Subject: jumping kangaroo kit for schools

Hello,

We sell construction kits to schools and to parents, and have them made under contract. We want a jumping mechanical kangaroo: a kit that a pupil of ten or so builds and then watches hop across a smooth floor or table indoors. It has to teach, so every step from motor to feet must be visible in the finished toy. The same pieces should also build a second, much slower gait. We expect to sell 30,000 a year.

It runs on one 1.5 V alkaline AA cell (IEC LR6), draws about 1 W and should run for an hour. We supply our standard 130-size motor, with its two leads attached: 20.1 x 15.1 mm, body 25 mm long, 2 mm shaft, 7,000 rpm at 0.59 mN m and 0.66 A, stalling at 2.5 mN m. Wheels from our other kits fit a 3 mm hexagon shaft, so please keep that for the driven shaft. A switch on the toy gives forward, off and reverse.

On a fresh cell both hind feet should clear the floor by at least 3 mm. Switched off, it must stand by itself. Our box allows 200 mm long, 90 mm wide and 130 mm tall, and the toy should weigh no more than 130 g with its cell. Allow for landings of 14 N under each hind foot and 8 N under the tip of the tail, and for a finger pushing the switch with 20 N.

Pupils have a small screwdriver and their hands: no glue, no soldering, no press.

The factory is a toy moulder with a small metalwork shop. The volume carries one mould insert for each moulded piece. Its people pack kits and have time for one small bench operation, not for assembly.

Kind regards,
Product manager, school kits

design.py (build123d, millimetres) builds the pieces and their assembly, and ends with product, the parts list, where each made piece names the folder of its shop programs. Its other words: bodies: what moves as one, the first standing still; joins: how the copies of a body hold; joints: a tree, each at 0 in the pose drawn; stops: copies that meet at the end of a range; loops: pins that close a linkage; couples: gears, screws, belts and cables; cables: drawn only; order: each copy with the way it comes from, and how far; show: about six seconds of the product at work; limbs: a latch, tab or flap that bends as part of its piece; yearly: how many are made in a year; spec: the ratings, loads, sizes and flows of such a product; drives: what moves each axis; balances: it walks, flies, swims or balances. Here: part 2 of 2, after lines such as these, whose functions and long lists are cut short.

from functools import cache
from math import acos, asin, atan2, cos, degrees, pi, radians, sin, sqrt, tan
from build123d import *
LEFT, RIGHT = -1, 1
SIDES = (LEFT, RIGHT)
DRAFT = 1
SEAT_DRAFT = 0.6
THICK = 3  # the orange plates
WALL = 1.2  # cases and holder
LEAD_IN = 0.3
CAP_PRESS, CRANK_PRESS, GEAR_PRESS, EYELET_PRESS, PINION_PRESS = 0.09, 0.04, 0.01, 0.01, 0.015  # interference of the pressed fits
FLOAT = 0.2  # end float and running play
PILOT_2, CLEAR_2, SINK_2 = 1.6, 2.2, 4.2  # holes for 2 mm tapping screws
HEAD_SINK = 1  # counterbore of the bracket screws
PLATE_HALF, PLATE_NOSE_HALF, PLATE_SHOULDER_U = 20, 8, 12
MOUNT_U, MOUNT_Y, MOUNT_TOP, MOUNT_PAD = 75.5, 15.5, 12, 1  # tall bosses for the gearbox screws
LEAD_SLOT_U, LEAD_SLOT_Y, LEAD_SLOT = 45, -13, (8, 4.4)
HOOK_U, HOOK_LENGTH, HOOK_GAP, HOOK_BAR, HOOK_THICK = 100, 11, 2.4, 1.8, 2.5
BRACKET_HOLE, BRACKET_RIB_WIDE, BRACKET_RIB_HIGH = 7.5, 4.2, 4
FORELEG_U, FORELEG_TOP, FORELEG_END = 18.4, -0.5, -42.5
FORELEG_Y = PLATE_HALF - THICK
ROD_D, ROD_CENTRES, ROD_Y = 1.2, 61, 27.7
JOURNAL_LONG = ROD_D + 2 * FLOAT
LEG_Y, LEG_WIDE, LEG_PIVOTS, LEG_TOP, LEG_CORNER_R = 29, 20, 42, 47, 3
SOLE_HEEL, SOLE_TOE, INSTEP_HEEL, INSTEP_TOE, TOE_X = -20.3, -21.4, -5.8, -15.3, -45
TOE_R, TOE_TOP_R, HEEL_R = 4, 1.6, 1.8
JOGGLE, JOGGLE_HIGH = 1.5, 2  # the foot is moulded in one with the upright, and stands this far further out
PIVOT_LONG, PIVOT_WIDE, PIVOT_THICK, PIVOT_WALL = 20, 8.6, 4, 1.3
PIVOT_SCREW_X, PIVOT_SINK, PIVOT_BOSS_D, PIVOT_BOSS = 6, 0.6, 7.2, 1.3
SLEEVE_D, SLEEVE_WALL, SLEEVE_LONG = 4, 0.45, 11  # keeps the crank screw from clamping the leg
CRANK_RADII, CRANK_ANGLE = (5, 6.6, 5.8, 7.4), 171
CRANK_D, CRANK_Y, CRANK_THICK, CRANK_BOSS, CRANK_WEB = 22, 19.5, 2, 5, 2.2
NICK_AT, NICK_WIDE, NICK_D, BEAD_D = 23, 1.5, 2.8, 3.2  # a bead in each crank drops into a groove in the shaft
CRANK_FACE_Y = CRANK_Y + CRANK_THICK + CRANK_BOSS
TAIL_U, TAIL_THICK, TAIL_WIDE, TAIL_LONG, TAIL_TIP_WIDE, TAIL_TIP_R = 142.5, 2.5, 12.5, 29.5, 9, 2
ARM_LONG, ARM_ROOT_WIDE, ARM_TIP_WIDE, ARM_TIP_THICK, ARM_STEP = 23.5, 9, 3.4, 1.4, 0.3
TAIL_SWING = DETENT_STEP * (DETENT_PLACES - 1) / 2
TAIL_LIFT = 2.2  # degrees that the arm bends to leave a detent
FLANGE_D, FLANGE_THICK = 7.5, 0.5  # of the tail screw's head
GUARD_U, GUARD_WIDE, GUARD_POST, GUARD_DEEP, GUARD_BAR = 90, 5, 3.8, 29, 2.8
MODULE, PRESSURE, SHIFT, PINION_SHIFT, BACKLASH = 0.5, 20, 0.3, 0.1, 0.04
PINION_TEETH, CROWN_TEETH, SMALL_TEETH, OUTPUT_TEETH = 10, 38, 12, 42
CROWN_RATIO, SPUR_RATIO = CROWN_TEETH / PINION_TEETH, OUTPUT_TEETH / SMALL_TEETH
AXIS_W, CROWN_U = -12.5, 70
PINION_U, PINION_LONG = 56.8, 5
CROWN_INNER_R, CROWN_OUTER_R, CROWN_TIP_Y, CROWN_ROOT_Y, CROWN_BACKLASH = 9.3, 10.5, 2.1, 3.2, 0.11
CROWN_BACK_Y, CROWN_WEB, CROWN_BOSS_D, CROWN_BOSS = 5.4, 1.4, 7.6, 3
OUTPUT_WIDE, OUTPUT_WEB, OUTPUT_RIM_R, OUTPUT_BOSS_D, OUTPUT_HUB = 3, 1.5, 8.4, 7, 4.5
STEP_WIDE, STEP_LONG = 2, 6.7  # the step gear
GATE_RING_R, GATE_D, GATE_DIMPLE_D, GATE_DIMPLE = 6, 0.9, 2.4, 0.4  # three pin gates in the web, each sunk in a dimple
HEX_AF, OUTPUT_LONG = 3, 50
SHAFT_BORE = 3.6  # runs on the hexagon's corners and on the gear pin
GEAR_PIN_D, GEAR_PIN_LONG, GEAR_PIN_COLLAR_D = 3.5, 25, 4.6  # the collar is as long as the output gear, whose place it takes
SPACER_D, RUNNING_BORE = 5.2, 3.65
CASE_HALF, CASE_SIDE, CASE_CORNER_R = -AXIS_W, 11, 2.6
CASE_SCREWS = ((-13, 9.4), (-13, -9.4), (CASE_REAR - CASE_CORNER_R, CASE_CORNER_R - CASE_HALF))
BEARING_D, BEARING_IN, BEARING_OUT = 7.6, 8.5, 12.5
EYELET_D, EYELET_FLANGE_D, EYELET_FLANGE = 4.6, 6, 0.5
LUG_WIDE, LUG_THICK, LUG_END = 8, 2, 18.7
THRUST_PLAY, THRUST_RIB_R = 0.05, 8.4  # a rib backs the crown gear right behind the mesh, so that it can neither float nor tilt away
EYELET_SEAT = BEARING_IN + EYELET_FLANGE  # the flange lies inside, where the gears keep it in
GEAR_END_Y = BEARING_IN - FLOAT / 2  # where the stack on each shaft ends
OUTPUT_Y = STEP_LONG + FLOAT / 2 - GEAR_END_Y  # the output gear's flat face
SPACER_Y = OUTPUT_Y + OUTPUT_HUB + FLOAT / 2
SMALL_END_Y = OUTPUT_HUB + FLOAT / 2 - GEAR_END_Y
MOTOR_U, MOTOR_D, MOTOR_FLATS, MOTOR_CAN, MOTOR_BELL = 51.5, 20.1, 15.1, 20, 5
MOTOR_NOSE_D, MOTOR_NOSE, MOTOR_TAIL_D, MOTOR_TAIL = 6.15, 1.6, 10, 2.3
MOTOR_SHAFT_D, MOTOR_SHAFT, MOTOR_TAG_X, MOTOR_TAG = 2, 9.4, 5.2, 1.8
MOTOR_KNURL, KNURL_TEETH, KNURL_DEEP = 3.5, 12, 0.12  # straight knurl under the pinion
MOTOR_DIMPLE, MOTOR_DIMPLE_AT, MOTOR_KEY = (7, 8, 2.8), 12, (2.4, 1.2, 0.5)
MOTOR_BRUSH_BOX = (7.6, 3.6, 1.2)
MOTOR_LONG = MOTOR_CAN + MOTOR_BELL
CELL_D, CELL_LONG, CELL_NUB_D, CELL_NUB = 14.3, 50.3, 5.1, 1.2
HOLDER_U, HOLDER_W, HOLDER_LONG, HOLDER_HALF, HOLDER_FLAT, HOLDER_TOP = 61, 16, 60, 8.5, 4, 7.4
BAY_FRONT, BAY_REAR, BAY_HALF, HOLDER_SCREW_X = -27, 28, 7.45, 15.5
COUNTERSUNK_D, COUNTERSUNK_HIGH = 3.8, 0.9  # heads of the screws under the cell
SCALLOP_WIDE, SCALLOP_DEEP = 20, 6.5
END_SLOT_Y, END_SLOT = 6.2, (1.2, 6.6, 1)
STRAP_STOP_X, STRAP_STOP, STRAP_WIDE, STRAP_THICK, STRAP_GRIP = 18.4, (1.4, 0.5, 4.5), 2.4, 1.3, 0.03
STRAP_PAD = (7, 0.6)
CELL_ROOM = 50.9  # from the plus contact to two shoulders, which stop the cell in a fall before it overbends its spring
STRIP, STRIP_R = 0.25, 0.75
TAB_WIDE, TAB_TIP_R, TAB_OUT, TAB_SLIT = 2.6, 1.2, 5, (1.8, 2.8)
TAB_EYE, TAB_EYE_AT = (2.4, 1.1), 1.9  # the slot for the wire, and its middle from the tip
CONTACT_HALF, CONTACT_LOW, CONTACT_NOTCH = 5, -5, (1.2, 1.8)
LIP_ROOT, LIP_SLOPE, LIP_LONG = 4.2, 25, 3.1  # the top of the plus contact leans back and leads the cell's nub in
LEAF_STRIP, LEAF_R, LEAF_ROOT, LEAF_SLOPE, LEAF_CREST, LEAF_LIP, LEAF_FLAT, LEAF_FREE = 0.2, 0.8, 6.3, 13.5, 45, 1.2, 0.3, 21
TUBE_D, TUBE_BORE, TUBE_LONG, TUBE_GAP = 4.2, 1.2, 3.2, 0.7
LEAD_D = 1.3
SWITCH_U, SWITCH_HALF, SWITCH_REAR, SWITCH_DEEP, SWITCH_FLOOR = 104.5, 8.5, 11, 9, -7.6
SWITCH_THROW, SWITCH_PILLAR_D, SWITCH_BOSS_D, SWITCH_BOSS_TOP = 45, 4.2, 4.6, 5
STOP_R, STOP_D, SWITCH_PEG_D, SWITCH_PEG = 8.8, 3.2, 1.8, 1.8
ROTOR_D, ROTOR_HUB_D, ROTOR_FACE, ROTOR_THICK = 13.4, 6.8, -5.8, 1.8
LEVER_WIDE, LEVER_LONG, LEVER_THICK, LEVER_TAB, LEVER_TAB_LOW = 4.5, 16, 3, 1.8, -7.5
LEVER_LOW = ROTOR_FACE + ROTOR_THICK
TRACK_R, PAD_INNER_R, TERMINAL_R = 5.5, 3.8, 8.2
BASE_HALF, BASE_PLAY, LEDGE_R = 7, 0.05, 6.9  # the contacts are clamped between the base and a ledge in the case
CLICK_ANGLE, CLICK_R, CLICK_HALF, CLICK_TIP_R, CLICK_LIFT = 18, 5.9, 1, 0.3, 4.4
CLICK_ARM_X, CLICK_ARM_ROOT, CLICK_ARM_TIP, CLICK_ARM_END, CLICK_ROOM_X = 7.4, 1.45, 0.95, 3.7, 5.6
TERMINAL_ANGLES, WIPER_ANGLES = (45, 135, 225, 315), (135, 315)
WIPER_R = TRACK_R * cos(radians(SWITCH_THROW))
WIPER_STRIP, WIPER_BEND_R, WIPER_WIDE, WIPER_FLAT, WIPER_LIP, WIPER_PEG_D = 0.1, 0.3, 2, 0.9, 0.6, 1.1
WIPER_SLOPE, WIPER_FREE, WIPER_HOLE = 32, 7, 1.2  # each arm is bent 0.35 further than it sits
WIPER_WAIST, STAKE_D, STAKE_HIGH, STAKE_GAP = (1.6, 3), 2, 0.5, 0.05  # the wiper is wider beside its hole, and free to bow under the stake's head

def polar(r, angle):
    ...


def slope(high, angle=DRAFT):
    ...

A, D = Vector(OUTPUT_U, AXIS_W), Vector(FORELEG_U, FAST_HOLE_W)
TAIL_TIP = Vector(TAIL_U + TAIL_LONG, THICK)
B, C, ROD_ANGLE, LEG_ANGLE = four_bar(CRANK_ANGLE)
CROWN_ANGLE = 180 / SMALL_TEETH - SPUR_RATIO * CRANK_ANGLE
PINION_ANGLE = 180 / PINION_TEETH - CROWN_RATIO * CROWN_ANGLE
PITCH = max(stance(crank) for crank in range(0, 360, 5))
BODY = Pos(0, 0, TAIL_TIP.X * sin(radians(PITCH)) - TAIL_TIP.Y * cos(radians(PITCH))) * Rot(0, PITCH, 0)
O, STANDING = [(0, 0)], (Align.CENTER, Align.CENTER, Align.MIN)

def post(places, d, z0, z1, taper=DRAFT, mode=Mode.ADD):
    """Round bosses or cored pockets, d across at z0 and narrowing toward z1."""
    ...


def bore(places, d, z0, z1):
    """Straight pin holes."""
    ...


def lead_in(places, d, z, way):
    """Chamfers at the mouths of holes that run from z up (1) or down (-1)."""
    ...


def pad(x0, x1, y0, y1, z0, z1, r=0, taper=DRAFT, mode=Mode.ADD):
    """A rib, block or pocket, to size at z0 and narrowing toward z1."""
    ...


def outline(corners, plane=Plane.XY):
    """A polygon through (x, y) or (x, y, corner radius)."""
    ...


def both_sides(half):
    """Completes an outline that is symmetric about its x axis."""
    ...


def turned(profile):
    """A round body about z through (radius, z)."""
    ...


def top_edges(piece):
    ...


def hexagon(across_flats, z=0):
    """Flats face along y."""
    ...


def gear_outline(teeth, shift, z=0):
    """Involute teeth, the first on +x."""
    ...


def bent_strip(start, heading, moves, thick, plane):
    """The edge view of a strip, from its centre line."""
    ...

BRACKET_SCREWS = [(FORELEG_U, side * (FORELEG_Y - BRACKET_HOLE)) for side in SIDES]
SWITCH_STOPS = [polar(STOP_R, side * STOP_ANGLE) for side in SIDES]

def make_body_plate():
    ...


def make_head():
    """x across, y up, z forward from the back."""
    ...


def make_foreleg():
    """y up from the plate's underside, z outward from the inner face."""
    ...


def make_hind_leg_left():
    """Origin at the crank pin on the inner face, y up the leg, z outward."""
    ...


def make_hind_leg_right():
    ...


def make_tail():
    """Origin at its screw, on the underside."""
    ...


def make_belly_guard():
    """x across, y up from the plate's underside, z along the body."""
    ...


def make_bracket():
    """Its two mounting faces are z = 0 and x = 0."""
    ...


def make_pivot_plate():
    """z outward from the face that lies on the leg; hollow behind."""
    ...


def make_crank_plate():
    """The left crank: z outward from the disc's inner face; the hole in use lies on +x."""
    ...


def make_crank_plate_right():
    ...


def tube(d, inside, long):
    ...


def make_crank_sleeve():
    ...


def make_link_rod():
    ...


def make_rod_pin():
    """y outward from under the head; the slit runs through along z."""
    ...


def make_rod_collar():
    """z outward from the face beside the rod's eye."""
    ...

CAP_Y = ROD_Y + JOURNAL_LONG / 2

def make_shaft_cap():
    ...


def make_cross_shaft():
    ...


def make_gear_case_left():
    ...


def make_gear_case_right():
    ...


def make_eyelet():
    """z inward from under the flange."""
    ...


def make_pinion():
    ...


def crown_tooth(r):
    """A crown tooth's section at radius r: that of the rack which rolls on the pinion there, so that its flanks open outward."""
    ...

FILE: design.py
@cache
def make_crown_gear():
    """z toward the left side from the back of the disc."""
    root, hub, end = CROWN_BACK_Y - CROWN_ROOT_Y, CROWN_BACK_Y - BEARING_IN + THRUST_PLAY, CROWN_BACK_Y - SMALL_END_Y
    with BuildPart() as crown:
        post(O, 2 * CROWN_OUTER_R + FLOAT, 0, root)
        post(O, 2 * CROWN_INNER_R - FLOAT, root, CROWN_WEB, mode=Mode.SUBTRACT)
        tooth = loft([crown_tooth(CROWN_INNER_R), crown_tooth(CROWN_OUTER_R)], ruled=True, mode=Mode.PRIVATE)
        with PolarLocations(0, CROWN_TEETH):
            add(tooth)
        post(O, CROWN_BOSS_D, CROWN_WEB, CROWN_BOSS)
        extrude(gear_outline(SMALL_TEETH, SHIFT, CROWN_BOSS), end - CROWN_BOSS)
        post(O, EYELET_FLANGE_D, 0, hub)
        bore(O, RUNNING_BORE, hub, end)
        lead_in(O, RUNNING_BORE, hub, 1)
    return crown.part


GATE_PLACES = [polar(GATE_RING_R, 120 * k) for k in range(3)]


def gate_dimples():
    """The stubs at which the gates break off stay under the wheel's flat face."""
    post(GATE_PLACES, GATE_DIMPLE_D, 0, GATE_DIMPLE, 10, Mode.SUBTRACT)
    post(GATE_PLACES, GATE_D, GATE_DIMPLE, FLOAT / 2, 0)


@cache
def make_step_gear():
    """z from its flat face."""
    with BuildPart() as gear:
        extrude(gear_outline(OUTPUT_TEETH, -SHIFT), STEP_WIDE)
        extrude(gear_outline(SMALL_TEETH, SHIFT, STEP_WIDE), STEP_LONG - STEP_WIDE)
        bore(O, RUNNING_BORE, 0, STEP_LONG)
        lead_in(O, RUNNING_BORE, 0, 1)
        gate_dimples()
    return gear.part


@cache
def make_output_gear():
    """z from its flat face; the hexagon bore is a light push fit, which keys it and lets the shaft find its place."""
    with BuildPart() as gear:
        extrude(gear_outline(OUTPUT_TEETH, -SHIFT), OUTPUT_WIDE)
        post(O, 2 * OUTPUT_RIM_R, OUTPUT_WIDE, OUTPUT_WEB, mode=Mode.SUBTRACT)
        post(O, OUTPUT_BOSS_D, OUTPUT_WEB, OUTPUT_WIDE)
        post(O, SPACER_D, OUTPUT_WIDE, OUTPUT_HUB)
        extrude(hexagon(HEX_AF - GEAR_PRESS), OUTPUT_HUB, mode=Mode.SUBTRACT)
        extrude(hexagon(HEX_AF + 2 * LEAD_IN), 1.5 * LEAD_IN, taper=45, mode=Mode.SUBTRACT)
        gate_dimples()
    return gear.part


@cache
def make_output_shaft():
    end, clear, near, far = OUTPUT_LONG / 2, SHAFT_BORE / 2, NICK_AT - NICK_WIDE / 2, NICK_AT + NICK_WIDE / 2
    half = [(clear, near), (NICK_D / 2, near), (NICK_D / 2, far), (clear, far), (clear, end - clear + NICK_D / 2), (NICK_D / 2, end), (0, end)]
    with BuildPart() as shaft:
        turned(both_sides(half))
        extrude(hexagon(HEX_AF), end, both=True, mode=Mode.INTERSECT)
    return shaft.part


def gear_pin_profile():
    """(radius, z) with z toward the left side from the middle of the case."""
    r, collar, end = GEAR_PIN_D / 2, GEAR_PIN_COLLAR_D / 2, GEAR_PIN_LONG / 2
    z0, z1 = GEAR_END_Y - OUTPUT_HUB, GEAR_END_Y
    return [(0, -end), (r - LEAD_IN, -end), (r, LEAD_IN - end), (r, z0), (collar - 0.2, z0), (collar, z0 + 0.2), (collar, z1 - 0.2), (collar - 0.2, z1),
            (r, z1), (r, end - LEAD_IN), (r - LEAD_IN, end), (0, end)]


@cache
def make_gear_pin():
    with BuildPart() as pin:
        turned(gear_pin_profile())
    return pin.part


@cache
def make_long_spacer():
    with BuildPart() as ring:
        post(O, SPACER_D, 0, GEAR_END_Y - SPACER_Y, SEAT_DRAFT)
        bore(O, RUNNING_BORE, 0, GEAR_END_Y - SPACER_Y)
    return ring.part


# Cell holder

BAY_LEAN = slope(2 * HOLDER_HALF - CONTACT_LOW, SEAT_DRAFT)
CELL_X = BAY_FRONT + STRIP


def holder_section(grow=0, plane=Plane.YZ):
    """The octagon, widest at the top of the side walls."""
    half, flat = HOLDER_HALF + grow, HOLDER_FLAT + grow * tan(radians(22.5))
    side = [(flat, -half), (half - slope(2 * HOLDER_FLAT), -flat), (half, flat), (flat + 0.6, HOLDER_TOP + grow)]
    return outline([*side, *((-y, z) for y, z in reversed(side))], plane)


def cell_bay():
    """The room for the cell, with the finger scallops in both walls."""
    low, high = -CELL_D / 2, 2 * HOLDER_HALF
    side = [(HOLDER_FLAT - 0.5, low), (BAY_HALF, 0.5 - HOLDER_FLAT), (BAY_HALF + slope(high, SEAT_DRAFT), high)]
    with BuildPart() as bay:
        pad(BAY_FRONT - BAY_LEAN, BAY_REAR + BAY_LEAN, -high, high, high, low, taper=SEAT_DRAFT)
        extrude(outline([*side, *((-y, z) for y, z in reversed(side))], Plane.YZ), HOLDER_LONG, both=True, mode=Mode.INTERSECT)
        with BuildSketch(Plane.XZ):
            with BuildLine():
                ThreePointArc((-SCALLOP_WIDE / 2, HOLDER_FLAT), (0, HOLDER_FLAT - SCALLOP_DEEP), (SCALLOP_WIDE / 2, HOLDER_FLAT))
                Polyline((SCALLOP_WIDE / 2, HOLDER_FLAT), (SCALLOP_WIDE / 2, high), (-SCALLOP_WIDE / 2, high), (-SCALLOP_WIDE / 2, HOLDER_FLAT))
            make_face()
        extrude(amount=HOLDER_HALF + 2, both=True)
        # ramp behind the plus contact's lip
        foot, top = LIP_ROOT - FLOAT / 2, HOLDER_TOP + 1
        ramp = [(BAY_FRONT, foot), (BAY_FRONT - slope(top - foot, LIP_SLOPE), top), (BAY_FRONT, top)]
        extrude(outline(ramp, Plane.XZ), HOLDER_HALF, both=True)
        # shoulders on each side of the spring
        for way in SIDES:
            shoulder = pad(CELL_X + CELL_ROOM, HOLDER_LONG / 2, way * (CONTACT_HALF + FLOAT), way * HOLDER_HALF, CONTACT_LOW - 1, HOLDER_FLAT - 1,
                           taper=SEAT_DRAFT, mode=Mode.PRIVATE)
            add(shoulder, mode=Mode.SUBTRACT)
    return bay.part


def end_cores(way):
    """What is cored into an end wall: the terminal's slit and two shallow slots."""
    wall = HOLDER_LONG / 2 - (BAY_REAR if way > 0 else -BAY_FRONT)
    with BuildPart() as cores:
        end = Plane((way * HOLDER_LONG / 2, 0, 0), (0, 1, 0), (-way, 0, 0))
        with BuildSketch(end):
            Rectangle(*TAB_SLIT)
        extrude(amount=wall + FLOAT)
        with BuildSketch(end):
            with Locations([(side * END_SLOT_Y, 0) for side in SIDES]):
                SlotOverall(END_SLOT[1], END_SLOT[0], rotation=90)
        extrude(amount=END_SLOT[2])
    return cores.part


@cache
def make_cell_holder():
    screws = [(side * HOLDER_SCREW_X, 0) for side in SIDES]
    stop_wide, stop_out, stop_long = STRAP_STOP
    with BuildPart() as holder:
        extrude(holder_section(), HOLDER_LONG / 2, both=True)
        pad(BAY_FRONT - BAY_LEAN, BAY_REAR + BAY_LEAN, -2 * HOLDER_HALF, 2 * HOLDER_HALF, 2 * HOLDER_HALF, HOLDER_FLAT, taper=SEAT_DRAFT, mode=Mode.SUBTRACT)
        # wedge-shaped stops for the strap
        for way in SIDES:
            for side in SIDES:
                x, y = way * (STRAP_STOP_X - stop_wide / 2), side * (HOLDER_HALF - 0.5)
                with BuildSketch(Plane.XY.offset(HOLDER_FLAT)):
                    with Locations((x, y)):
                        Rectangle(stop_wide, 2 * stop_out + 1)
                with BuildSketch(Plane.XY.offset(HOLDER_FLAT - stop_long)):
                    with Locations((x, y)):
                        Rectangle(0.6 * stop_wide, 1)
                loft()
        add(cell_bay(), mode=Mode.SUBTRACT)
        for way in SIDES:
            add(end_cores(way), mode=Mode.SUBTRACT)
        bore(screws, CLEAR_2, -HOLDER_HALF, 0)
        post(screws, COUNTERSUNK_D + FLOAT, -CELL_D / 2, -CELL_D / 2 - COUNTERSUNK_HIGH - FLOAT / 2, 45, Mode.SUBTRACT)
    return holder.part


@cache
def make_cell_strap():
    """x across, y up, z along the holder."""
    with BuildPart() as strap:
        extrude(holder_section(STRAP_THICK, Plane.XY), STRAP_WIDE, taper=DRAFT)
        fillet(top_edges(strap), 0.3)
        pad(-STRAP_PAD[0] / 2, STRAP_PAD[0] / 2, HOLDER_TOP, HOLDER_TOP + STRAP_THICK + STRAP_PAD[1], 0, STRAP_WIDE, 0.4)
        extrude(holder_section(-STRAP_GRIP, Plane.XY), STRAP_WIDE, mode=Mode.SUBTRACT)
    return strap.part


# Contacts

BEND_R = STRIP_R + STRIP / 2


def tab_outline(root, tip, plane):
    """A terminal tab along x, with the slot for its wire."""
    with BuildSketch() as tab:
        add(outline(both_sides([(root, TAB_WIDE / 2), (tip, TAB_WIDE / 2, TAB_TIP_R)])))
        with Locations((tip - TAB_EYE_AT, 0)):
            SlotOverall(*TAB_EYE, mode=Mode.SUBTRACT)
    return plane * tab.face()


def contact_outline(top, root):
    """The plate that lies on an end wall, with the notch out of which its tab is bent; the tab starts at x = root."""
    x, y = CONTACT_NOTCH
    return [(CONTACT_HALF, CONTACT_LOW, 0.5), (CONTACT_HALF, top), (-CONTACT_HALF, top), (-CONTACT_HALF, y, 0.5),
            (x, y, 0.2), (x, TAB_WIDE / 2), (root, TAB_WIDE / 2), (root, -TAB_WIDE / 2), (x, -TAB_WIDE / 2), (x, -y, 0.2),
            (-CONTACT_HALF, -y, 0.5), (-CONTACT_HALF, CONTACT_LOW, 0.5)]


PLUS_TAB, MINUS_TAB = HOLDER_LONG / 2 + BAY_FRONT + TAB_OUT, HOLDER_LONG / 2 - BAY_REAR + TAB_OUT


def cell_contact(thick, radius, tab, top, moves):
    """y up, z into the bay from the end wall; from y = top the strip goes on by moves."""
    bend_r = radius + thick / 2
    with BuildPart() as contact:
        extrude(outline(contact_outline(top, bend_r)), thick)
        extrude(bent_strip((bend_r, thick / 2), 180, [(90, bend_r)], thick, Plane.XZ), TAB_WIDE / 2, both=True)
        extrude(tab_outline(radius, tab, Plane((0, 0, 0), (0, 0, -1), (1, 0, 0))), thick / 2, both=True)
        extrude(bent_strip((top, thick / 2), 0, moves, thick, Plane.YZ), CONTACT_HALF, both=True)
    return contact.part


def lip_moves():
    return [(-LIP_SLOPE, BEND_R), LIP_LONG]


@cache
def make_plus_contact():
    with BuildPart() as contact:
        add(cell_contact(STRIP, STRIP_R, PLUS_TAB, LIP_ROOT, lip_moves()))
    return contact.part


def leaf_moves():
    """Over the top, down, and out to the cell's flat end."""
    r = LEAF_R + LEAF_STRIP / 2
    reach = BAY_REAR - CELL_X - CELL_LONG - LEAF_STRIP - 2 * r - LEAF_FLAT
    leaf = (reach - 2 * r * (1 - cos(radians(LEAF_SLOPE)))) / sin(radians(LEAF_SLOPE))
    return [(90, r), LEAF_FLAT, (90, r), LEAF_FLAT, (-LEAF_SLOPE, r), leaf, (LEAF_CREST, r), LEAF_LIP]


@cache
def make_minus_contact():
    with BuildPart() as contact:
        add(cell_contact(LEAF_STRIP, LEAF_R, MINUS_TAB, LEAF_ROOT, leaf_moves()))
    return contact.part


@cache
def make_terminal_sleeve():
    return tube(TUBE_D, TUBE_BORE, TUBE_LONG)


# Reversing switch

SWITCH_TAB = SWITCH_DEEP + SWITCH_FLOOR + TUBE_LONG + 0.3


SWITCH_INSIDE, SWITCH_SILL = SWITCH_HALF - WALL, LEVER_LOW - FLOAT


def base_outline(half, across, z):
    """A square whose corners are cut off at that distance from the pivot, where the contacts' tabs go down."""
    with BuildSketch(Plane.XY.offset(z)) as shape:
        Rectangle(2 * half, 2 * half)
        Rectangle(2 * across, 2 * across, rotation=TERMINAL_ANGLES[0], mode=Mode.INTERSECT)
    return shape.sketch


def click_vee(reach, tip_r=0):
    """The square corner of the pip and of its notches, pointing at the pivot from +x."""
    tip = (CLICK_R, 0, tip_r) if tip_r else (CLICK_R, 0)
    return outline([tip, *both_sides([(CLICK_R + CLICK_HALF, CLICK_HALF), (reach, CLICK_HALF)])], Plane.XY.offset(ROTOR_FACE))


def switch_room():
    """The well for the rotor, and the cut in the rear walls where the lever swings."""
    with BuildPart() as room:
        pad(FLOAT - SWITCH_INSIDE, SWITCH_REAR - WALL, -SWITCH_INSIDE, SWITCH_INSIDE, 0, ROTOR_FACE, 0.8)
        pad(SWITCH_STOPS[0][0], SWITCH_REAR + 3, -SWITCH_HALF - 3, SWITCH_HALF + 3, 0, SWITCH_SILL)
    return room.part


@cache
def make_switch_case():
    """Origin at the pivot on the plate's underside; open at the top, and shut below by the base."""
    low, inside = -SWITCH_DEEP, SWITCH_INSIDE - slope(ROTOR_FACE)
    with BuildPart() as case:
        pad(-SWITCH_HALF + FLOAT, SWITCH_REAR, -SWITCH_HALF, SWITCH_HALF, 0, low, 2)
        add(switch_room(), mode=Mode.SUBTRACT)
        post(SWITCH_STOPS, STOP_D, SWITCH_SILL, 0, SEAT_DRAFT)
        post(SWITCH_STOPS, STOP_D, SWITCH_SILL, low)
        post(SWITCH_STOPS, SWITCH_PEG_D, 0, SWITCH_PEG, 3)
        # seat of the base, under the ledge that holds the contacts down
        extrude(base_outline(BASE_HALF + BASE_PLAY, TERMINAL_R + STRIP / 2 + BASE_PLAY, low), SWITCH_FLOOR - low, mode=Mode.SUBTRACT)
        bore(O, 2 * LEDGE_R, SWITCH_FLOOR, ROTOR_FACE)
        # the sprung arm with its pip, in a window of its own
        pad(CLICK_ROOM_X, SWITCH_REAR - WALL - slope(ROTOR_FACE), -inside, inside, ROTOR_FACE, low, 0.7, 0, Mode.SUBTRACT)
        arm = [(CLICK_ARM_X, -SWITCH_INSIDE - FLOAT), (CLICK_ARM_X + CLICK_ARM_ROOT, -SWITCH_INSIDE - FLOAT),
               (CLICK_ARM_X + CLICK_ARM_TIP, CLICK_ARM_END, 0.3), (CLICK_ARM_X, CLICK_ARM_END, 0.3)]
        extrude(outline(arm, Plane.XY.offset(low + FLOAT)), SWITCH_SILL - low - FLOAT)
        extrude(click_vee(CLICK_ARM_X + CLICK_ARM_TIP - FLOAT / 2, CLICK_TIP_R).rotate(Axis.Z, CLICK_ANGLE), SWITCH_SILL - ROTOR_FACE)
    return case.part


@cache
def make_switch_base():
    """The floor that the wipers run on, with the lever's pillar and a bed for each contact."""
    low, edge = -SWITCH_DEEP, TERMINAL_R - STRIP / 2
    bed = [(PAD_INNER_R - BASE_PLAY, 0), (PAD_INNER_R - BASE_PLAY, SWITCH_FLOOR - STRIP), (edge, SWITCH_FLOOR - STRIP, STRIP_R),
           (edge, low), (edge + 1, low), (edge + 1, 0)]
    with BuildPart() as base:
        extrude(base_outline(BASE_HALF, edge, low), SWITCH_FLOOR - low)
        one = extrude(outline(bed, Plane.XZ), (TAB_WIDE + FLOAT) / 2, both=True, mode=Mode.PRIVATE)
        with PolarLocations(0, len(TERMINAL_ANGLES), TERMINAL_ANGLES[0]):
            add(one, mode=Mode.SUBTRACT)
        post(O, SWITCH_PILLAR_D, SWITCH_FLOOR, 0, SEAT_DRAFT)
        bore(O, CLEAR_2, low, 0)
    return base.part


def switch_lever(staked):
    """The lever with its two studs as moulded, or with their heads formed over the wipers."""
    studs, neck = [polar(WIPER_R, a) for a in WIPER_ANGLES], ROTOR_FACE - WIPER_STRIP - STAKE_GAP
    half, ridge = LEVER_WIDE / 2, 0.8
    with BuildPart() as lever:
        post(O, ROTOR_D, LEVER_LOW, ROTOR_FACE)
        for throw in (-SWITCH_THROW, 0, SWITCH_THROW):
            extrude(click_vee(ROTOR_D).rotate(Axis.Z, CLICK_ANGLE + throw), ROTOR_THICK, mode=Mode.SUBTRACT)
        post(O, ROTOR_HUB_D, LEVER_LOW, 0)
        pad(0, LEVER_LONG, -half, half, LEVER_LOW, LEVER_LOW + LEVER_THICK)
        pad(LEVER_LONG - LEVER_TAB, LEVER_LONG, -half, half, LEVER_LOW, LEVER_TAB_LOW)
        # each wiper sits on a stud, beside a ridge that keeps it square
        post(studs, WIPER_PEG_D, ROTOR_FACE, neck, 0)
        head_d = STAKE_D if staked else WIPER_PEG_D
        post(studs, head_d, neck, neck - STAKE_HIGH * (STAKE_D / head_d) ** 2, 0)
        with BuildSketch(Plane.XY.offset(ROTOR_FACE)):
            with PolarLocations(WIPER_R + (WIPER_WAIST[1] + ridge + FLOAT / 2) / 2, len(WIPER_ANGLES), WIPER_ANGLES[0]):
                Rectangle(ridge, WIPER_WAIST[0])
        extrude(amount=-0.6)
        bore(O, SWITCH_PILLAR_D + FLOAT, ROTOR_FACE, 0)
    return lever.part


@cache
def make_switch_lever():
    with BuildPart() as lever:
        add(switch_lever(staked=True))
    return lever.part

@cache
def make_switch_contact():
    """x outward from the pivot, z = 0 on the face that the wipers run on."""
    with BuildPart() as contact:
        moves = [TERMINAL_R - BEND_R - PAD_INNER_R, (-90, BEND_R)]
        extrude(bent_strip((PAD_INNER_R, -STRIP / 2), 0, moves, STRIP, Plane.XZ), TAB_WIDE / 2, both=True)
        extrude(tab_outline(STRIP + STRIP_R, SWITCH_TAB, Plane((TERMINAL_R, 0, 0), (0, 0, -1), (1, 0, 0))), STRIP / 2, both=True)
    return contact.part


def wiper_moves():
    """One arm, from the middle down to its crest on the contacts."""
    r, angle = WIPER_BEND_R + WIPER_STRIP / 2, radians(WIPER_SLOPE)
    arm = (ROTOR_FACE - SWITCH_FLOOR - WIPER_STRIP - 2 * r * (1 - cos(angle))) / sin(angle)
    return [WIPER_FLAT, (-WIPER_SLOPE, r), arm, (2 * WIPER_SLOPE, r), WIPER_LIP]


@cache
def make_wiper():
    """z = 0 on the face that lies on the lever."""
    with BuildPart() as wiper:
        extrude(bent_strip((0, -WIPER_STRIP / 2), 0, wiper_moves(), WIPER_STRIP, Plane.XZ), WIPER_WIDE / 2, both=True)
        mirror(about=Plane.YZ)
        Box(*WIPER_WAIST, WIPER_STRIP, align=(Align.CENTER, Align.CENTER, Align.MAX))
        bore(O, WIPER_HOLE, -WIPER_STRIP, 0)
    return wiper.part


# Bought parts

def motor_section(z, grow=0):
    with BuildSketch(Plane.XY.offset(z)) as shape:
        Circle(MOTOR_D / 2 + grow)
        Rectangle(2 * MOTOR_D, MOTOR_FLATS + 2 * grow, mode=Mode.INTERSECT)
        fillet(shape.vertices(), 1)
    return shape.sketch


def motor_key():
    """The end bell's key, which lies in a notch of the can."""
    wide, long, thick = MOTOR_KEY
    return Pos(0, (thick - MOTOR_FLATS) / 2, long / 2 - MOTOR_CAN) * Box(wide, thick, long, mode=Mode.PRIVATE)


@cache
def make_motor_can():
    with BuildPart() as can:
        extrude(motor_section(-MOTOR_CAN), MOTOR_CAN)
        fillet(top_edges(can), 0.6)
        post(O, MOTOR_NOSE_D, 0, MOTOR_NOSE, 0)
        post(O, MOTOR_FLATS - 2, -MOTOR_CAN, -1, 0, Mode.SUBTRACT)
        bore(O, MOTOR_SHAFT_D + 0.04, -1, MOTOR_NOSE)
        with BuildSketch(Plane.XZ.offset(MOTOR_FLATS / 2)):
            with Locations((0, -MOTOR_DIMPLE_AT)):
                RectangleRounded(*MOTOR_DIMPLE)
        extrude(amount=-0.3, mode=Mode.SUBTRACT)
        add(motor_key(), mode=Mode.SUBTRACT)
    return can.part


@cache
def make_motor_end_bell():
    with BuildPart() as bell:
        extrude(motor_section(-MOTOR_LONG), MOTOR_BELL)
        fillet(bell.edges().group_by(Axis.Z)[0], 0.5)
        post(O, MOTOR_TAIL_D, -MOTOR_LONG, -MOTOR_LONG - MOTOR_TAIL, 8)
        bore(O, MOTOR_SHAFT_D + 0.04, -MOTOR_LONG - MOTOR_TAIL, -MOTOR_CAN)
        add(motor_key())
        flat = Plane((0, MOTOR_FLATS / 2, -MOTOR_CAN - MOTOR_BELL / 2), (1, 0, 0), (0, 1, 0))
        with BuildSketch(flat):
            RectangleRounded(*MOTOR_BRUSH_BOX[:2], 0.5)
        extrude(amount=MOTOR_BRUSH_BOX[2])
        with BuildSketch(flat):
            with Locations([(side * MOTOR_TAG_X, 0) for side in SIDES]):
                RectangleRounded(2.4, 2, 0.8)
        extrude(amount=MOTOR_TAG, taper=10)
    return bell.part


@cache
def make_motor_armature():
    r, core, back = MOTOR_SHAFT_D / 2, MOTOR_FLATS / 2 - 1.4, -MOTOR_LONG - MOTOR_TAIL
    with BuildPart() as armature:
        turned([(0, back), (r, back), (r, FLOAT - MOTOR_CAN), (core, FLOAT - MOTOR_CAN), (core, -1 - FLOAT), (r, -1 - FLOAT), (r, MOTOR_SHAFT, 0.2), (0, MOTOR_SHAFT)])
        with BuildSketch(Plane.XY.offset(MOTOR_SHAFT)):
            with PolarLocations(r, KNURL_TEETH):
                RegularPolygon(KNURL_DEEP, 4)
        extrude(amount=-MOTOR_KNURL, mode=Mode.SUBTRACT)
    return armature.part


@cache
def make_cell():
    r, shoulder = CELL_D / 2, CELL_LONG - CELL_NUB
    with BuildPart() as cell:
        turned([(0, 0), (r, 0, 0.5), (r, shoulder, 0.5), (CELL_NUB_D / 2, shoulder), (CELL_NUB_D / 2, CELL_LONG), (0, CELL_LONG)])
    return cell.part


def cross_recess(d, top):
    for turn in (0, 90):
        blade = [(-0.55 * d, top), (-0.12 * d, top - 0.55 * d), (0.12 * d, top - 0.55 * d), (0.55 * d, top)]
        extrude(outline(blade, Plane.XZ.rotated((0, 0, turn))), 0.12 * d, both=True, mode=Mode.SUBTRACT)


@cache
def make_tapping_screw(d, long):
    r, head, high = d / 2, 0.95 * d, 0.83 * d
    with BuildPart() as screw:
        turned([(0, -long), (0.1 * d, -long), (r, 0.8 * d - long), (r, 0), (head, 0), (head, high, 0.42 * d), (0, high)])
        cross_recess(d, high)
    return screw.part


@cache
def make_countersunk_screw(d, long):
    r = d / 2
    with BuildPart() as screw:
        turned([(0, -long), (0.1 * d, -long), (r, 0.8 * d - long), (r, -COUNTERSUNK_HIGH), (COUNTERSUNK_D / 2, 0), (0, 0)])
        cross_recess(d, 0)
    return screw.part


@cache
def make_flanged_screw(d, long):
    with BuildPart() as screw:
        add(make_tapping_screw(d, long))
        post(O, FLANGE_D, 0, FLANGE_THICK, 0)
    return screw.part


# Places

def on_body(u, y, w, x_dir=(1, 0, 0), z_dir=(0, 0, 1)):
    return BODY * Plane((u, y, w), x_dir, z_dir).location


def on_side(side, at, out, angle=0):
    """z outward on that side, out from the middle, and y up; angle: anticlockwise as seen from the left."""
    u, w = tuple(at)[:2]
    return on_body(u, side * out, w, (-side, 0, 0), (0, side, 0)) * Rot(0, 0, -side * angle)


def point(u, y, w):
    return [round(v, 3) for v in (BODY * Pos(u, y, w)).position]


def way(u, y, w):
    return [round(v, 5) for v in Vector(u, y, w).rotate(Axis.Y, PITCH).normalized()]


DOWNWARD = dict(z_dir=(0, 0, -1))
CROWN_AT = (CROWN_U, AXIS_W)
MOTOR = on_body(MOTOR_U, 0, AXIS_W, (0, 0, 1), (1, 0, 0))
HOLDER = on_body(HOLDER_U, 0, HOLDER_W)
SWITCH = on_body(SWITCH_U, 0, 0)
LEVER = SWITCH * Rot(0, 0, -SWITCH_THROW)  # forward; off in the middle, reverse at the other stop
LEGS = {side: on_side(side, B, LEG_Y, LEG_ANGLE) for side in SIDES}
CRANK_SCREW_Y = CRANK_FACE_Y + SLEEVE_LONG
TAG_U = MOTOR_U - MOTOR_CAN - MOTOR_BELL / 2
TAIL_SEAT = THICK + TAIL_THICK - FLANGE_THICK

if __name__ == "__main__":
    assembly = Compound(children=[
        BODY * make_body_plate(),  # Body plate-1
        on_body(0, 0, 0, (0, -1, 0), (-1, 0, 0)) * make_head(),  # Head-1
        *[on_side(s, (FORELEG_U, 0), FORELEG_Y) * make_foreleg() for s in SIDES],  # Foreleg
        on_body(0, 0, THICK) * make_bracket(),  # Bracket-1
        *[on_body(FORELEG_U, s * FORELEG_Y, 0, (0, -s, 0), (0, 0, -1)) * make_bracket() for s in SIDES],  # Bracket
        on_body(TAIL_U, 0, THICK) * make_tail(),  # Tail-1
        on_body(TAIL_U, 0, TAIL_SEAT) * make_flanged_screw(3, 8),  # Tail screw-1
        on_body(GUARD_U, 0, 0, (0, 1, 0), (1, 0, 0)) * make_belly_guard(),  # Belly guard-1
        on_body(BRACKET_HOLE, 0, HEAD_SINK, **DOWNWARD) * make_tapping_screw(2, 6),  # Bracket screw-1
        *[on_body(u, y, THICK - HEAD_SINK) * make_tapping_screw(2, 6) for u, y in BRACKET_SCREWS],  # Bracket screw
        on_body(HEAD_SINK - THICK, 0, THICK + BRACKET_HOLE, (0, 1, 0), (-1, 0, 0)) * make_tapping_screw(2, 6),  # Bracket screw-4
        *[on_side(s, (FORELEG_U, -BRACKET_HOLE), PLATE_HALF - HEAD_SINK) * make_tapping_screw(2, 6) for s in SIDES],  # Bracket screw
        on_side(LEFT, CROWN_AT, 0) * make_gear_case_left(),  # Gear case left-1
        on_side(LEFT, CROWN_AT, 0) * make_gear_case_right(),  # Gear case right-1
        *[on_side(RIGHT, (CROWN_U + x, AXIS_W + y), CASE_SIDE) * make_tapping_screw(2, 16) for x, y in CASE_SCREWS],  # Case screw
        *[on_body(MOUNT_U, s * MOUNT_Y, -MOUNT_PAD - LUG_THICK, **DOWNWARD) * make_tapping_screw(3, 10) for s in SIDES],  # Gearbox screw
        *[on_side(s, at, EYELET_SEAT) * Rot(180, 0, 0) * make_eyelet() for s in SIDES for at in (CROWN_AT, A)],  # Eyelet
        MOTOR * make_motor_can(),  # Motor-1
        MOTOR * make_motor_end_bell(),  # Motor end bell-1
        MOTOR * make_motor_armature(),  # Motor armature-1
        on_body(PINION_U, 0, AXIS_W, (0, 1, 0), (1, 0, 0)) * Rot(0, 0, PINION_ANGLE) * make_pinion(),  # Pinion-1
        on_side(LEFT, CROWN_AT, -CROWN_BACK_Y, CROWN_ANGLE) * make_crown_gear(),  # Crown gear-1
        on_side(LEFT, CROWN_AT, 0) * make_gear_pin(),  # Gear pin-1
        on_side(LEFT, A, 0, CRANK_ANGLE) * make_output_shaft(),  # Output shaft-1
        on_side(RIGHT, A, -GEAR_END_Y, CRANK_ANGLE) * make_step_gear(),  # Step gear-1
        on_side(RIGHT, A, OUTPUT_Y, CRANK_ANGLE) * make_output_gear(),  # Output gear-1
        on_side(RIGHT, A, SPACER_Y) * make_long_spacer(),  # Long spacer-1
        on_side(LEFT, A, CRANK_Y, CRANK_ANGLE) * make_crank_plate(),  # Crank plate-1
        on_side(RIGHT, A, CRANK_Y, CRANK_ANGLE) * make_crank_plate_right(),  # Crank plate right-1
        *[on_side(s, B, CRANK_FACE_Y) * make_crank_sleeve() for s in SIDES],  # Crank sleeve
        *[on_side(s, B, CRANK_SCREW_Y, LEG_ANGLE) * make_tapping_screw(3, 18) for s in SIDES],  # Crank screw
        LEGS[LEFT] * make_hind_leg_left(),  # Hind leg left-1
        LEGS[RIGHT] * make_hind_leg_right(),  # Hind leg right-1
        *[LEGS[s] * Pos(0, 0, THICK) * make_pivot_plate() for s in SIDES],  # Pivot plate
        *[LEGS[s] * Pos(k * PIVOT_SCREW_X, 0, THICK + PIVOT_THICK - PIVOT_SINK) * make_tapping_screw(2, 8) for s in SIDES for k in SIDES],  # Pivot plate screw
        *[on_side(s, C, ROD_Y - JOURNAL_LONG / 2) * Rot(90, 0, 0) * make_rod_pin() for s in SIDES],  # Rod pin
        *[on_side(LEFT, D, -s * ROD_Y, ROD_ANGLE) * make_link_rod() for s in SIDES],  # Link rod
        on_side(LEFT, D, 0) * make_cross_shaft(),  # Cross shaft-1
        *[on_side(s, D, ROD_Y - JOURNAL_LONG / 2) * make_rod_collar() for s in SIDES],  # Rod collar
        *[on_side(s, D, CAP_Y) * make_shaft_cap() for s in SIDES],  # Shaft cap
        HOLDER * make_cell_holder(),  # Cell holder-1
        *[HOLDER * Pos(s * HOLDER_SCREW_X, 0, -CELL_D / 2 - FLOAT / 2) * make_countersunk_screw(2, 6) for s in SIDES],  # Holder screw
        on_body(HOLDER_U + BAY_FRONT, 0, HOLDER_W, (0, 1, 0), (1, 0, 0)) * make_plus_contact(),  # Plus contact-1
        on_body(HOLDER_U + BAY_REAR, 0, HOLDER_W, (0, -1, 0), (-1, 0, 0)) * make_minus_contact(),  # Minus contact-1
        HOLDER * Pos(CELL_X + CELL_LONG, 0, 0) * Rot(0, -90, 0) * make_cell(),  # Cell-1
        on_body(HOLDER_U - STRAP_STOP_X, 0, HOLDER_W, (0, -1, 0), (-1, 0, 0)) * make_cell_strap(),  # Cell strap-1
        *[HOLDER * Pos(s * (HOLDER_LONG / 2 + TUBE_GAP), 0, 0) * Rot(0, s * 90, 0) * make_terminal_sleeve() for s in SIDES],  # Terminal sleeve
        SWITCH * make_switch_case(),  # Switch case-1
        SWITCH * make_switch_base(),  # Switch base-1
        LEVER * make_switch_lever(),  # Switch lever-1
        *[SWITCH * Rot(0, 0, a) * Pos(0, 0, SWITCH_FLOOR) * make_switch_contact() for a in TERMINAL_ANGLES],  # Switch contact
        *[LEVER * Rot(0, 0, a - 90) * Pos(0, WIPER_R, ROTOR_FACE) * make_wiper() for a in WIPER_ANGLES],  # Wiper
        *[SWITCH * Pos(*polar(TERMINAL_R, a), -SWITCH_DEEP - TUBE_LONG) * make_terminal_sleeve() for a in TERMINAL_ANGLES],  # Terminal sleeve
        on_body(SWITCH_U, 0, -SWITCH_DEEP, **DOWNWARD) * make_tapping_screw(2, 14),  # Switch screw-1
    ])


# The product

ORANGE, CLEAR, WHITE, PALE = "clear #ff7a00 plastic", "clear", "#f1f0e8 plastic", "#ddd5bf plastic"
ACETAL, BRONZE = "acetal (POM)", "phosphor bronze"
MOTOR_NAME = "FA-130 DC motor with knurled shaft, 1.5 V, 0.66 A running, 2.2 A stalled"
TO_LEFT, TO_RIGHT = [0, -1, 0], [0, 1, 0]
UP, DOWN, FORWARD, BACK = way(0, 0, 1), way(0, 0, -1), way(-1, 0, 0), way(1, 0, 0)


def made(name, material, finish, **more):
    return {name: {"folder": name.lower().replace(" ", "_"), "material": material, "finish": finish, **more}}


def copies(name, *numbers):
    return [f"{name}-{n}" for n in numbers]


def put(names, source=None, travel=30):
    step = {"put": [names] if isinstance(names, str) else names}
    return {**step, "from": source, "travel": travel} if source else step


def hinge(name, on, moves, at, axis, **more):
    return {"name": name, "type": "hinge", "on": on, "moves": moves, "at": at, "axis": axis, **more}


def leg_steps(n, side, name):
    """Builds one hind leg aside, then hangs it on its crank and the cross shaft."""
    out, inward = [0, side, 0], [0, -side, 0]
    return [
        {"group": f"{name} leg", "steps": [
            put(f"Hind leg {name}-1"), put(f"Pivot plate-{n}", out, 10),
            put(copies("Pivot plate screw", 2 * n - 1, 2 * n), out, 12), put(f"Link rod-{n}", inward, 10), put(f"Rod pin-{n}", inward, 12)]},
        put(f"Rod collar-{n}", out, 15), put(f"@{name} leg", out, 20), put(f"Crank sleeve-{n}", out, 15),
        put(f"Crank screw-{n}", out, 22), put(f"Shaft cap-{n}", out, 10)]


def throw(angle):
    """Clicks the switch over to that angle."""
    return [{"move": move, "seconds": 0.15} for move in ({"switch detent": CLICK_LIFT}, {"switch": angle}, {"switch detent": 0})]


def lead(colour, *stations):
    """A lead through (u, y, w, du, dy, dw) on the body."""
    return {"d": LEAD_D, "finish": f"{colour} plastic", "through": [["body", point(*s[:3]), way(*s[3:])] for s in stations]}


def toe(side):
    return [round(v, 1) for v in (LEGS[side] * Pos(-side * (TOE_X + TOE_R), SOLE_TOE, JOGGLE + THICK / 2)).position]


def terminal(angle):
    x, y = polar(TERMINAL_R, angle)
    return SWITCH_U + x, y, SWITCH_FLOOR - SWITCH_TAB


def through_hook(n):
    """Over the plate's left edge and down through the hook, as its n-th lead."""
    u = HOOK_U + 2.4 + n * LEAD_PITCH
    return (u - 2.8, 3.4 - PLATE_HALF, DECK_W + 1.8, 0.6, -1, 0), (u, -PLATE_HALF - 1.4, HOOK_THICK / 2, 0.3, 0, -1)


DECK_W, LEAD_PITCH = THICK + 1.2, 1.6
LANES = [-11 + n * LEAD_PITCH for n in range(3)]
TAG_Y = -MOTOR_FLATS / 2 - MOTOR_TAG
PLUS_U, MINUS_U = (HOLDER_U + s * (HOLDER_LONG / 2 + LEAD_D / 2 + 0.1) for s in SIDES)

product = {
    "name": "Mechanical kangaroo kit",
    "yearly": 30000,
    # The see-through ABS is the grade MABS, the bronze is rolled spring-hard and the rods are music wire
    "pieces": {
        **made("Body plate", "ABS", ORANGE), **made("Head", "ABS", ORANGE), **made("Foreleg", "ABS", ORANGE),
        **made("Hind leg left", "ABS", ORANGE), **made("Hind leg right", "ABS", ORANGE),
        **made("Tail", "ABS", ORANGE), **made("Belly guard", "ABS", ORANGE), **made("Bracket", "ABS", PALE),
        **made("Gear case left", "ABS", CLEAR), **made("Gear case right", "ABS", CLEAR),
        **made("Pinion", ACETAL, PALE), **made("Crown gear", ACETAL, "#1f7a4a plastic"), **made("Output gear", ACETAL, PALE),
        **made("Step gear", ACETAL, PALE), **made("Long spacer", ACETAL, PALE),
        **made("Eyelet", "brass C260", "brass"), **made("Gear pin", "cold-heading steel C10C", "nickel"),
        **made("Output shaft", "steel C45", "nickel"), **made("Cross shaft", "cold-heading steel C10C", "nickel"),
        **made("Crank plate", ACETAL, PALE), **made("Crank plate right", ACETAL, PALE),
        **made("Crank sleeve", "brass C260", "brass"), **made("Pivot plate", ACETAL, WHITE),
        **made("Link rod", "spring steel", "nickel"),
        **made("Rod pin", ACETAL, WHITE), **made("Rod collar", ACETAL, WHITE), **made("Shaft cap", "LDPE", WHITE),
        **made("Cell holder", "ABS", "#d6d6d0 plastic"), **made("Cell strap", "HDPE", WHITE),
        **made("Plus contact", BRONZE, "nickel"), **made("Minus contact", "spring steel", "nickel", flexible=True),
        **made("Switch case", "ABS", CLEAR), **made("Switch base", "ABS", CLEAR), **made("Switch lever", "ABS", CLEAR, set=True),
        **made("Switch contact", BRONZE, "silver"), **made("Wiper", BRONZE, "silver", flexible=True),
        **made("Terminal sleeve", "rubber", "black rubber"),
        "Motor": {"bought": MOTOR_NAME, "material": "steel", "finish": "zinc steel", "grams": 10.5},
        "Motor end bell": {"bought": MOTOR_NAME, "material": "PA6", "finish": "#3b4f8f plastic", "grams": 1.5},
        "Motor armature": {"bought": MOTOR_NAME, "material": "steel", "finish": "steel", "grams": 6},
        "Cell": {"bought": "CELL AA", "finish": "#2a2d33 paint", "grams": 23},
        "Bracket screw": {"bought": "TAPPING 2x6"},
        "Pivot plate screw": {"bought": "TAPPING 2x8"},
        "Switch screw": {"bought": "TAPPING 2x14"},
        "Case screw": {"bought": "TAPPING 2x16"},
        "Gearbox screw": {"bought": "TAPPING 3x10"},
        "Crank screw": {"bought": "TAPPING 3x18", "finish": "blackened steel"},
        "Holder screw": {"bought": "countersunk tapping screw 2 x 6", "material": "steel", "finish": "zinc steel", "grams": 0.14,
                         "threads": [{"male": True, "d": 2, "pitch": -0.9, "from": [0, 0, -COUNTERSUNK_HIGH], "to": [0, 0, -6]}]},
        "Tail screw": {"bought": "flange-head tapping screw 3 x 8", "material": "steel", "finish": "zinc steel", "grams": 0.75,
                       "threads": [{"male": True, "d": 3, "pitch": -1.2, "from": [0, 0, 0], "to": [0, 0, -8]}]},
    },
    "bodies": {
        "body": ["Body plate-1"],
        "rotor": ["Motor armature-1", "Pinion-1"],
        "crown": ["Crown gear-1"],
        "cranks": ["Output shaft-1", "Output gear-1", "Step gear-1", "Long spacer-1",
                   "Crank plate-1", "Crank plate right-1", *copies("Crank sleeve", 1, 2), *copies("Crank screw", 1, 2)],
        "left leg": ["Hind leg left-1", "Pivot plate-1", "Rod pin-1", *copies("Pivot plate screw", 1, 2)],
        "right leg": ["Hind leg right-1", "Pivot plate-2", "Rod pin-2", *copies("Pivot plate screw", 3, 4)],
        "left rod": ["Link rod-1"],
        "right rod": ["Link rod-2"],
        "tail": ["Tail-1"],
        "lever": ["Switch lever-1", *copies("Wiper", 1, 2)],
    },
    # The cranks also have a bead, pinion and caps a knurl; eyelets and output gear are shut in by the case.
    # Cranks, output gear and the soft caps go on and off by hand, to change the build.
    # The strap is a light push fit and lies downhill against its stops; the rubber sleeves are stretched over their tabs
    "joins": [
        ["Belly guard-1", "Body plate-1", "snap"],
        *[[f"Eyelet-{n}", "Gear case left-1" if n < 3 else "Gear case right-1", "press"] for n in (1, 2, 3, 4)],
        ["Pinion-1", "Motor armature-1", "press"],
        ["Cell strap-1", "Cell holder-1", "press"],
        *[[piece, "Output shaft-1", "press"] for piece in ("Output gear-1", "Crank plate-1", "Crank plate right-1")],
        *[[f"Shaft cap-{n}", "Cross shaft-1", "press"] for n in (1, 2)],
        *[[f"Rod pin-{n}", f"Hind leg {name}-1", "snap"] for n, name in ((1, "left"), (2, "right"))],
        *[["Switch lever-1", f"Wiper-{n}", "stake"] for n in (1, 2)],
        *[[f"Terminal sleeve-{n}", tab, "press"] for n, tab in enumerate(["Plus contact-1", "Minus contact-1", *copies("Switch contact", 1, 2, 3, 4)], 1)],
    ],
    "joints": [
        hinge("crank", "body", "cranks", point(A.X, 0, A.Y), TO_LEFT),
        hinge("crown", "body", "crown", point(CROWN_U, 0, AXIS_W), TO_LEFT),
        hinge("motor", "body", "rotor", point(MOTOR_U, 0, AXIS_W), BACK),
        *[hinge(f"{name} crank pin", "cranks", f"{name} leg", point(B.X, s * (LEG_Y + THICK), B.Y), TO_LEFT) for s, name in zip(SIDES, ("left", "right"))],
        *[hinge(f"{name} rod", "body", f"{name} rod", point(D.X, s * ROD_Y, D.Y), TO_LEFT) for s, name in zip(SIDES, ("left", "right"))],
        hinge("tail", "body", "tail", point(TAIL_U, 0, THICK), UP, range=[-TAIL_SWING, TAIL_SWING], after={"tail detent": TAIL_LIFT}, holds_by=["Tail-1", "Body plate-1"]),
        hinge("switch", "body", "lever", point(SWITCH_U, 0, LEVER_LOW), UP, range=[0, 2 * SWITCH_THROW], after={"switch detent": CLICK_LIFT},
              holds_by=["Switch case-1", "Switch lever-1"]),
    ],
    "limbs": [{"name": "tail detent", "of": "Tail-1", "box": [[-ARM_LONG - 1, -TAIL_WIDE / 2, -2], [-TAIL_WIDE / 2, TAIL_WIDE / 2, TAIL_THICK + 1]],
               "at": point(TAIL_U - TAIL_WIDE / 2, 0, THICK + TAIL_THICK / 2), "axis": TO_RIGHT, "range": [0, TAIL_LIFT]},
              {"name": "switch detent", "of": "Switch case-1",
               "box": [[CLICK_ROOM_X + 0.05, 0.6 - SWITCH_INSIDE, -SWITCH_DEEP], [SWITCH_REAR - WALL - 0.8, CLICK_ARM_END + FLOAT, LEVER_LOW]],
               "at": point(SWITCH_U + CLICK_ARM_X + CLICK_ARM_ROOT / 2, FLOAT - SWITCH_INSIDE, ROTOR_FACE), "axis": DOWN, "range": [0, CLICK_LIFT]}],
    "stops": [{"joint": "switch", "at": (s + 1) * SWITCH_THROW, "between": ["Switch lever-1", "Switch case-1"]} for s in SIDES],
    "loops": [{"between": [f"{name} rod", f"{name} leg"], "at": point(C.X, s * ROD_Y, C.Y), "axis": TO_LEFT} for s, name in zip(SIDES, ("left", "right"))],
    "couples": [
        {"follows": "crown", "drive": "crank", "ratio": -SPUR_RATIO, "between": ["Crown gear-1", "Output gear-1"]},
        {"follows": "motor", "drive": "crown", "ratio": -CROWN_RATIO, "between": ["Pinion-1", "Crown gear-1"]},
    ],
    # 0.59 mN m at 7000 rpm and 2.5 mN m stalled, through 13.3 to 1 at 80 %; lifting the body takes 5 mN m.
    # The toes leave the floor from about 450 rpm; at the rated 525 rpm the body's centre falls away at 1.35 g and they clear it by 3 to 5.
    # It hops forward when the cranks turn clockwise as seen from the left, which is the joint's negative way.
    "drives": [{"joint": "crank", "by": ["Motor-1", "Motor armature-1"], "rated": 0.0063, "peak": 0.026, "speed": 3150, "brake": False}],
    "balances": True,  # it hops; without power it stands on toes and tail
    # One rail: the AA cell, 1.5 V, 0.66 A running and 2.2 A stalled; the leads are 0.2 mm2 and bear 3 A.
    # Yellow: plus contact to switch contact 2. Green: minus contact to switch contact 4.
    # Red and black: the motor to switch contacts 1 and 3. The wipers join 1-2 and 3-4 (forward, as drawn),
    # or 1-4 and 3-2 (reverse), and are open in the middle. The switch is the only driver and the stop.
    # The yellow lead is bought with a resettable fuse of about 0.05 ohm at its cell end, which is not drawn.
    # There is no brake, encoder, sensor or board.
    # Each bare end goes through its tab's slot and is folded back on both faces, where the stretched sleeve presses it on.
    # The cell's leads leave between sleeve and wall, the others at the tabs' tips; the bare ends are not drawn
    "cables": [
        lead("#f2d21b", (PLUS_U, -0.3, HOLDER_W, 0, -1, -0.6), (29.2, -5, 10.5, 0, -0.4, -1), (35.5, -7.6, DECK_W, 1, -0.1, 0), (60, LANES[2], DECK_W, 1, 0, 0),
             (90, LANES[2], DECK_W, 1, 0, 0), *through_hook(2), (109.2, -16, -8.6, 0, 0.8, -1), (104.8, -6, -13.4, -0.35, 1, -0.15), (*terminal(135), -0.8, 0.8, 0.45)),
        lead("#1e8a55", (MINUS_U, 0.3, HOLDER_W, 0.1, 1, -0.3), (90.8, 9.6, 10.6, -0.7, 0.45, -0.8), (84, 9.2, 5.6, -1, -0.7, -0.4), (82.5, 2.5, DECK_W, 0.5, -1, 0),
             (93, -4, DECK_W, 1, -0.4, 0), *through_hook(3), (112, -18.6, -7, 0.35, 0.6, -1), (113.2, -11.5, -12.6, -0.2, 1, -0.35), (*terminal(315), -0.8, 0.7, 0.35)),
        lead("#1c1c1c", (TAG_U, TAG_Y, AXIS_W + MOTOR_TAG_X, 1, -0.8, 0.4), (37, -13.4, -4.8, 1, -0.1, 0.2), (LEAD_SLOT_U, LEAD_SLOT_Y - 0.8, THICK / 2, 1, 0, 1),
             (53, -12.4, DECK_W + 0.6, 1, 0.25, 0), (68, LANES[0], DECK_W, 1, 0, 0), (90, LANES[0], DECK_W, 1, 0, 0), *through_hook(0),
             (105.6, -17.5, -8, 0.1, 0.6, -1), (103.2, -10.5, -13.2, -0.6, 0.8, -0.2), (*terminal(225), -0.5, 0.7, 0.3)),
        lead("#c8202a", (TAG_U, TAG_Y, AXIS_W - MOTOR_TAG_X, -1, -0.6, 0.2), (23.8, -11.4, -10.5, 0, 0, 1), (31, -11.8, -2.6, 1, 0, 0), (39, -12, -2.6, 1, 0, 0.2),
             (LEAD_SLOT_U, LEAD_SLOT_Y + 0.8, THICK / 2, 1, 0, 1), (53, -10.8, DECK_W + 0.6, 1, 0.25, 0), (68, LANES[1], DECK_W, 1, 0, 0), (90, LANES[1], DECK_W, 1, 0, 0),
             *through_hook(1), (107.6, -16.8, -9.6, 0.1, 0.7, -1), (107, -5, -14.6, 0, 1, 0), (*terminal(45), 0.5, 1, 0.5)),
    ],
    "order": [
        put("Body plate-1"),
        put("Bracket-1", UP, 15), put("Bracket screw-1", DOWN, 10),
        put(copies("Bracket", 2, 3), DOWN, 15), put(copies("Bracket screw", 2, 3), UP, 10),
        put("Head-1", FORWARD, 10), put("Bracket screw-4", FORWARD, 10),
        {"group": "output shaft", "steps": [
            put("Output shaft-1"), put("Output gear-1", TO_RIGHT), put("Long spacer-1", TO_RIGHT), put("Step gear-1", TO_LEFT)]},
        {"group": "motor", "steps": [put(["Motor-1", "Motor end bell-1", "Motor armature-1"]), put("Pinion-1", BACK, 8)]},
        {"group": "left case", "steps": [put("Gear case left-1"), put(copies("Eyelet", 1, 2), TO_RIGHT, 14)]},
        {"group": "gearbox", "steps": [
            put("Gear case right-1"), put(copies("Eyelet", 3, 4), TO_LEFT, 18), put("Crown gear-1", TO_LEFT, 20), put("Gear pin-1", TO_LEFT),
            put("@output shaft", TO_LEFT, 45), put("@motor", TO_LEFT, 25), put("@left case", TO_LEFT),
            put(copies("Case screw", 1, 2, 3), TO_RIGHT, 20)]},
        put("@gearbox", DOWN, 15), put(copies("Gearbox screw", 1, 2), DOWN),
        put("Belly guard-1", DOWN, 40),
        put("Foreleg-1", TO_LEFT, 10), put("Bracket screw-5", TO_LEFT, 10), put("Foreleg-2", TO_RIGHT, 10), put("Bracket screw-6", TO_RIGHT, 10),
        # The wipers lie in a nest; the lever's studs are put through them and staked.
        {"group": "lever", "steps": [put(copies("Wiper", 1, 2)), put("Switch lever-1", UP, 8)]},
        {"group": "switch", "steps": [
            put("Switch base-1"), put(copies("Switch contact", 1, 2, 3, 4), UP, 15), put("Switch case-1", UP, 12), put("@lever", UP, 12)]},
        put("@switch", DOWN), put("Switch screw-1", DOWN, 20), put(copies("Terminal sleeve", 3, 4, 5, 6), DOWN, 6),
        put("Cell holder-1", UP, 10), put(copies("Holder screw", 1, 2), UP, 25),
        {"put": ["Plus contact-1"], "path": [[10 * v for v in BACK], [20 * v for v in UP]]},
        {"put": ["Minus contact-1"], "path": [[10 * v for v in FORWARD], [20 * v for v in UP]]},
        put("Terminal sleeve-2", BACK, 7),
        # The cranks go on with like holes in line, and are pressed against each other until both bottom; that centres the shaft in its gear.
        put("Crank plate-1", TO_LEFT, 15), put("Crank plate right-1", TO_RIGHT, 15),
        put("Cross shaft-1", TO_LEFT, 65),
        *leg_steps(1, LEFT, "left"), *leg_steps(2, RIGHT, "right"),
        put("Tail-1", UP, 10), put("Tail screw-1", UP, 12),
        # The strap is a closed loop and goes on before the front lead; to change the cell it is slid on to the front wall.
        put("Cell-1", UP, 20), put("Cell strap-1", FORWARD, 20), put("Terminal sleeve-1", FORWARD, 7),
    ],
    "show": [
        {"move": {"crank": -1440}, "seconds": 3, "steady": True},
        *throw(SWITCH_THROW),
        {"move": {"tail detent": TAIL_LIFT}, "seconds": 0.2},
        {"move": {"tail": TAIL_SWING}, "seconds": 0.5},
        {"move": {"tail detent": 0}, "seconds": 0.2},
        *throw(0),
        {"move": {"crank": -2160}, "seconds": 1.5, "steady": True},
    ],
    "spec": {
        "grams": 118,  # 95 g and a cell of 23 g
        "volts": 1.5, "watts": 1, "run_hours": 1,
        # a landing from the highest hop, on a new cell, and a finger on the switch
        "loads": [*[{"on": f"Hind leg {name}-1", "newtons": 14, "way": [0, 0, 1], "at": toe(s)} for s, name in zip(SIDES, ("left", "right"))],
                  {"on": "Tail-1", "newtons": 8, "way": [0, 0, 1], "at": point(TAIL_TIP.X, 0, TAIL_TIP.Y)},
                  {"joint": "switch", "newtons": 20}],
    },
}
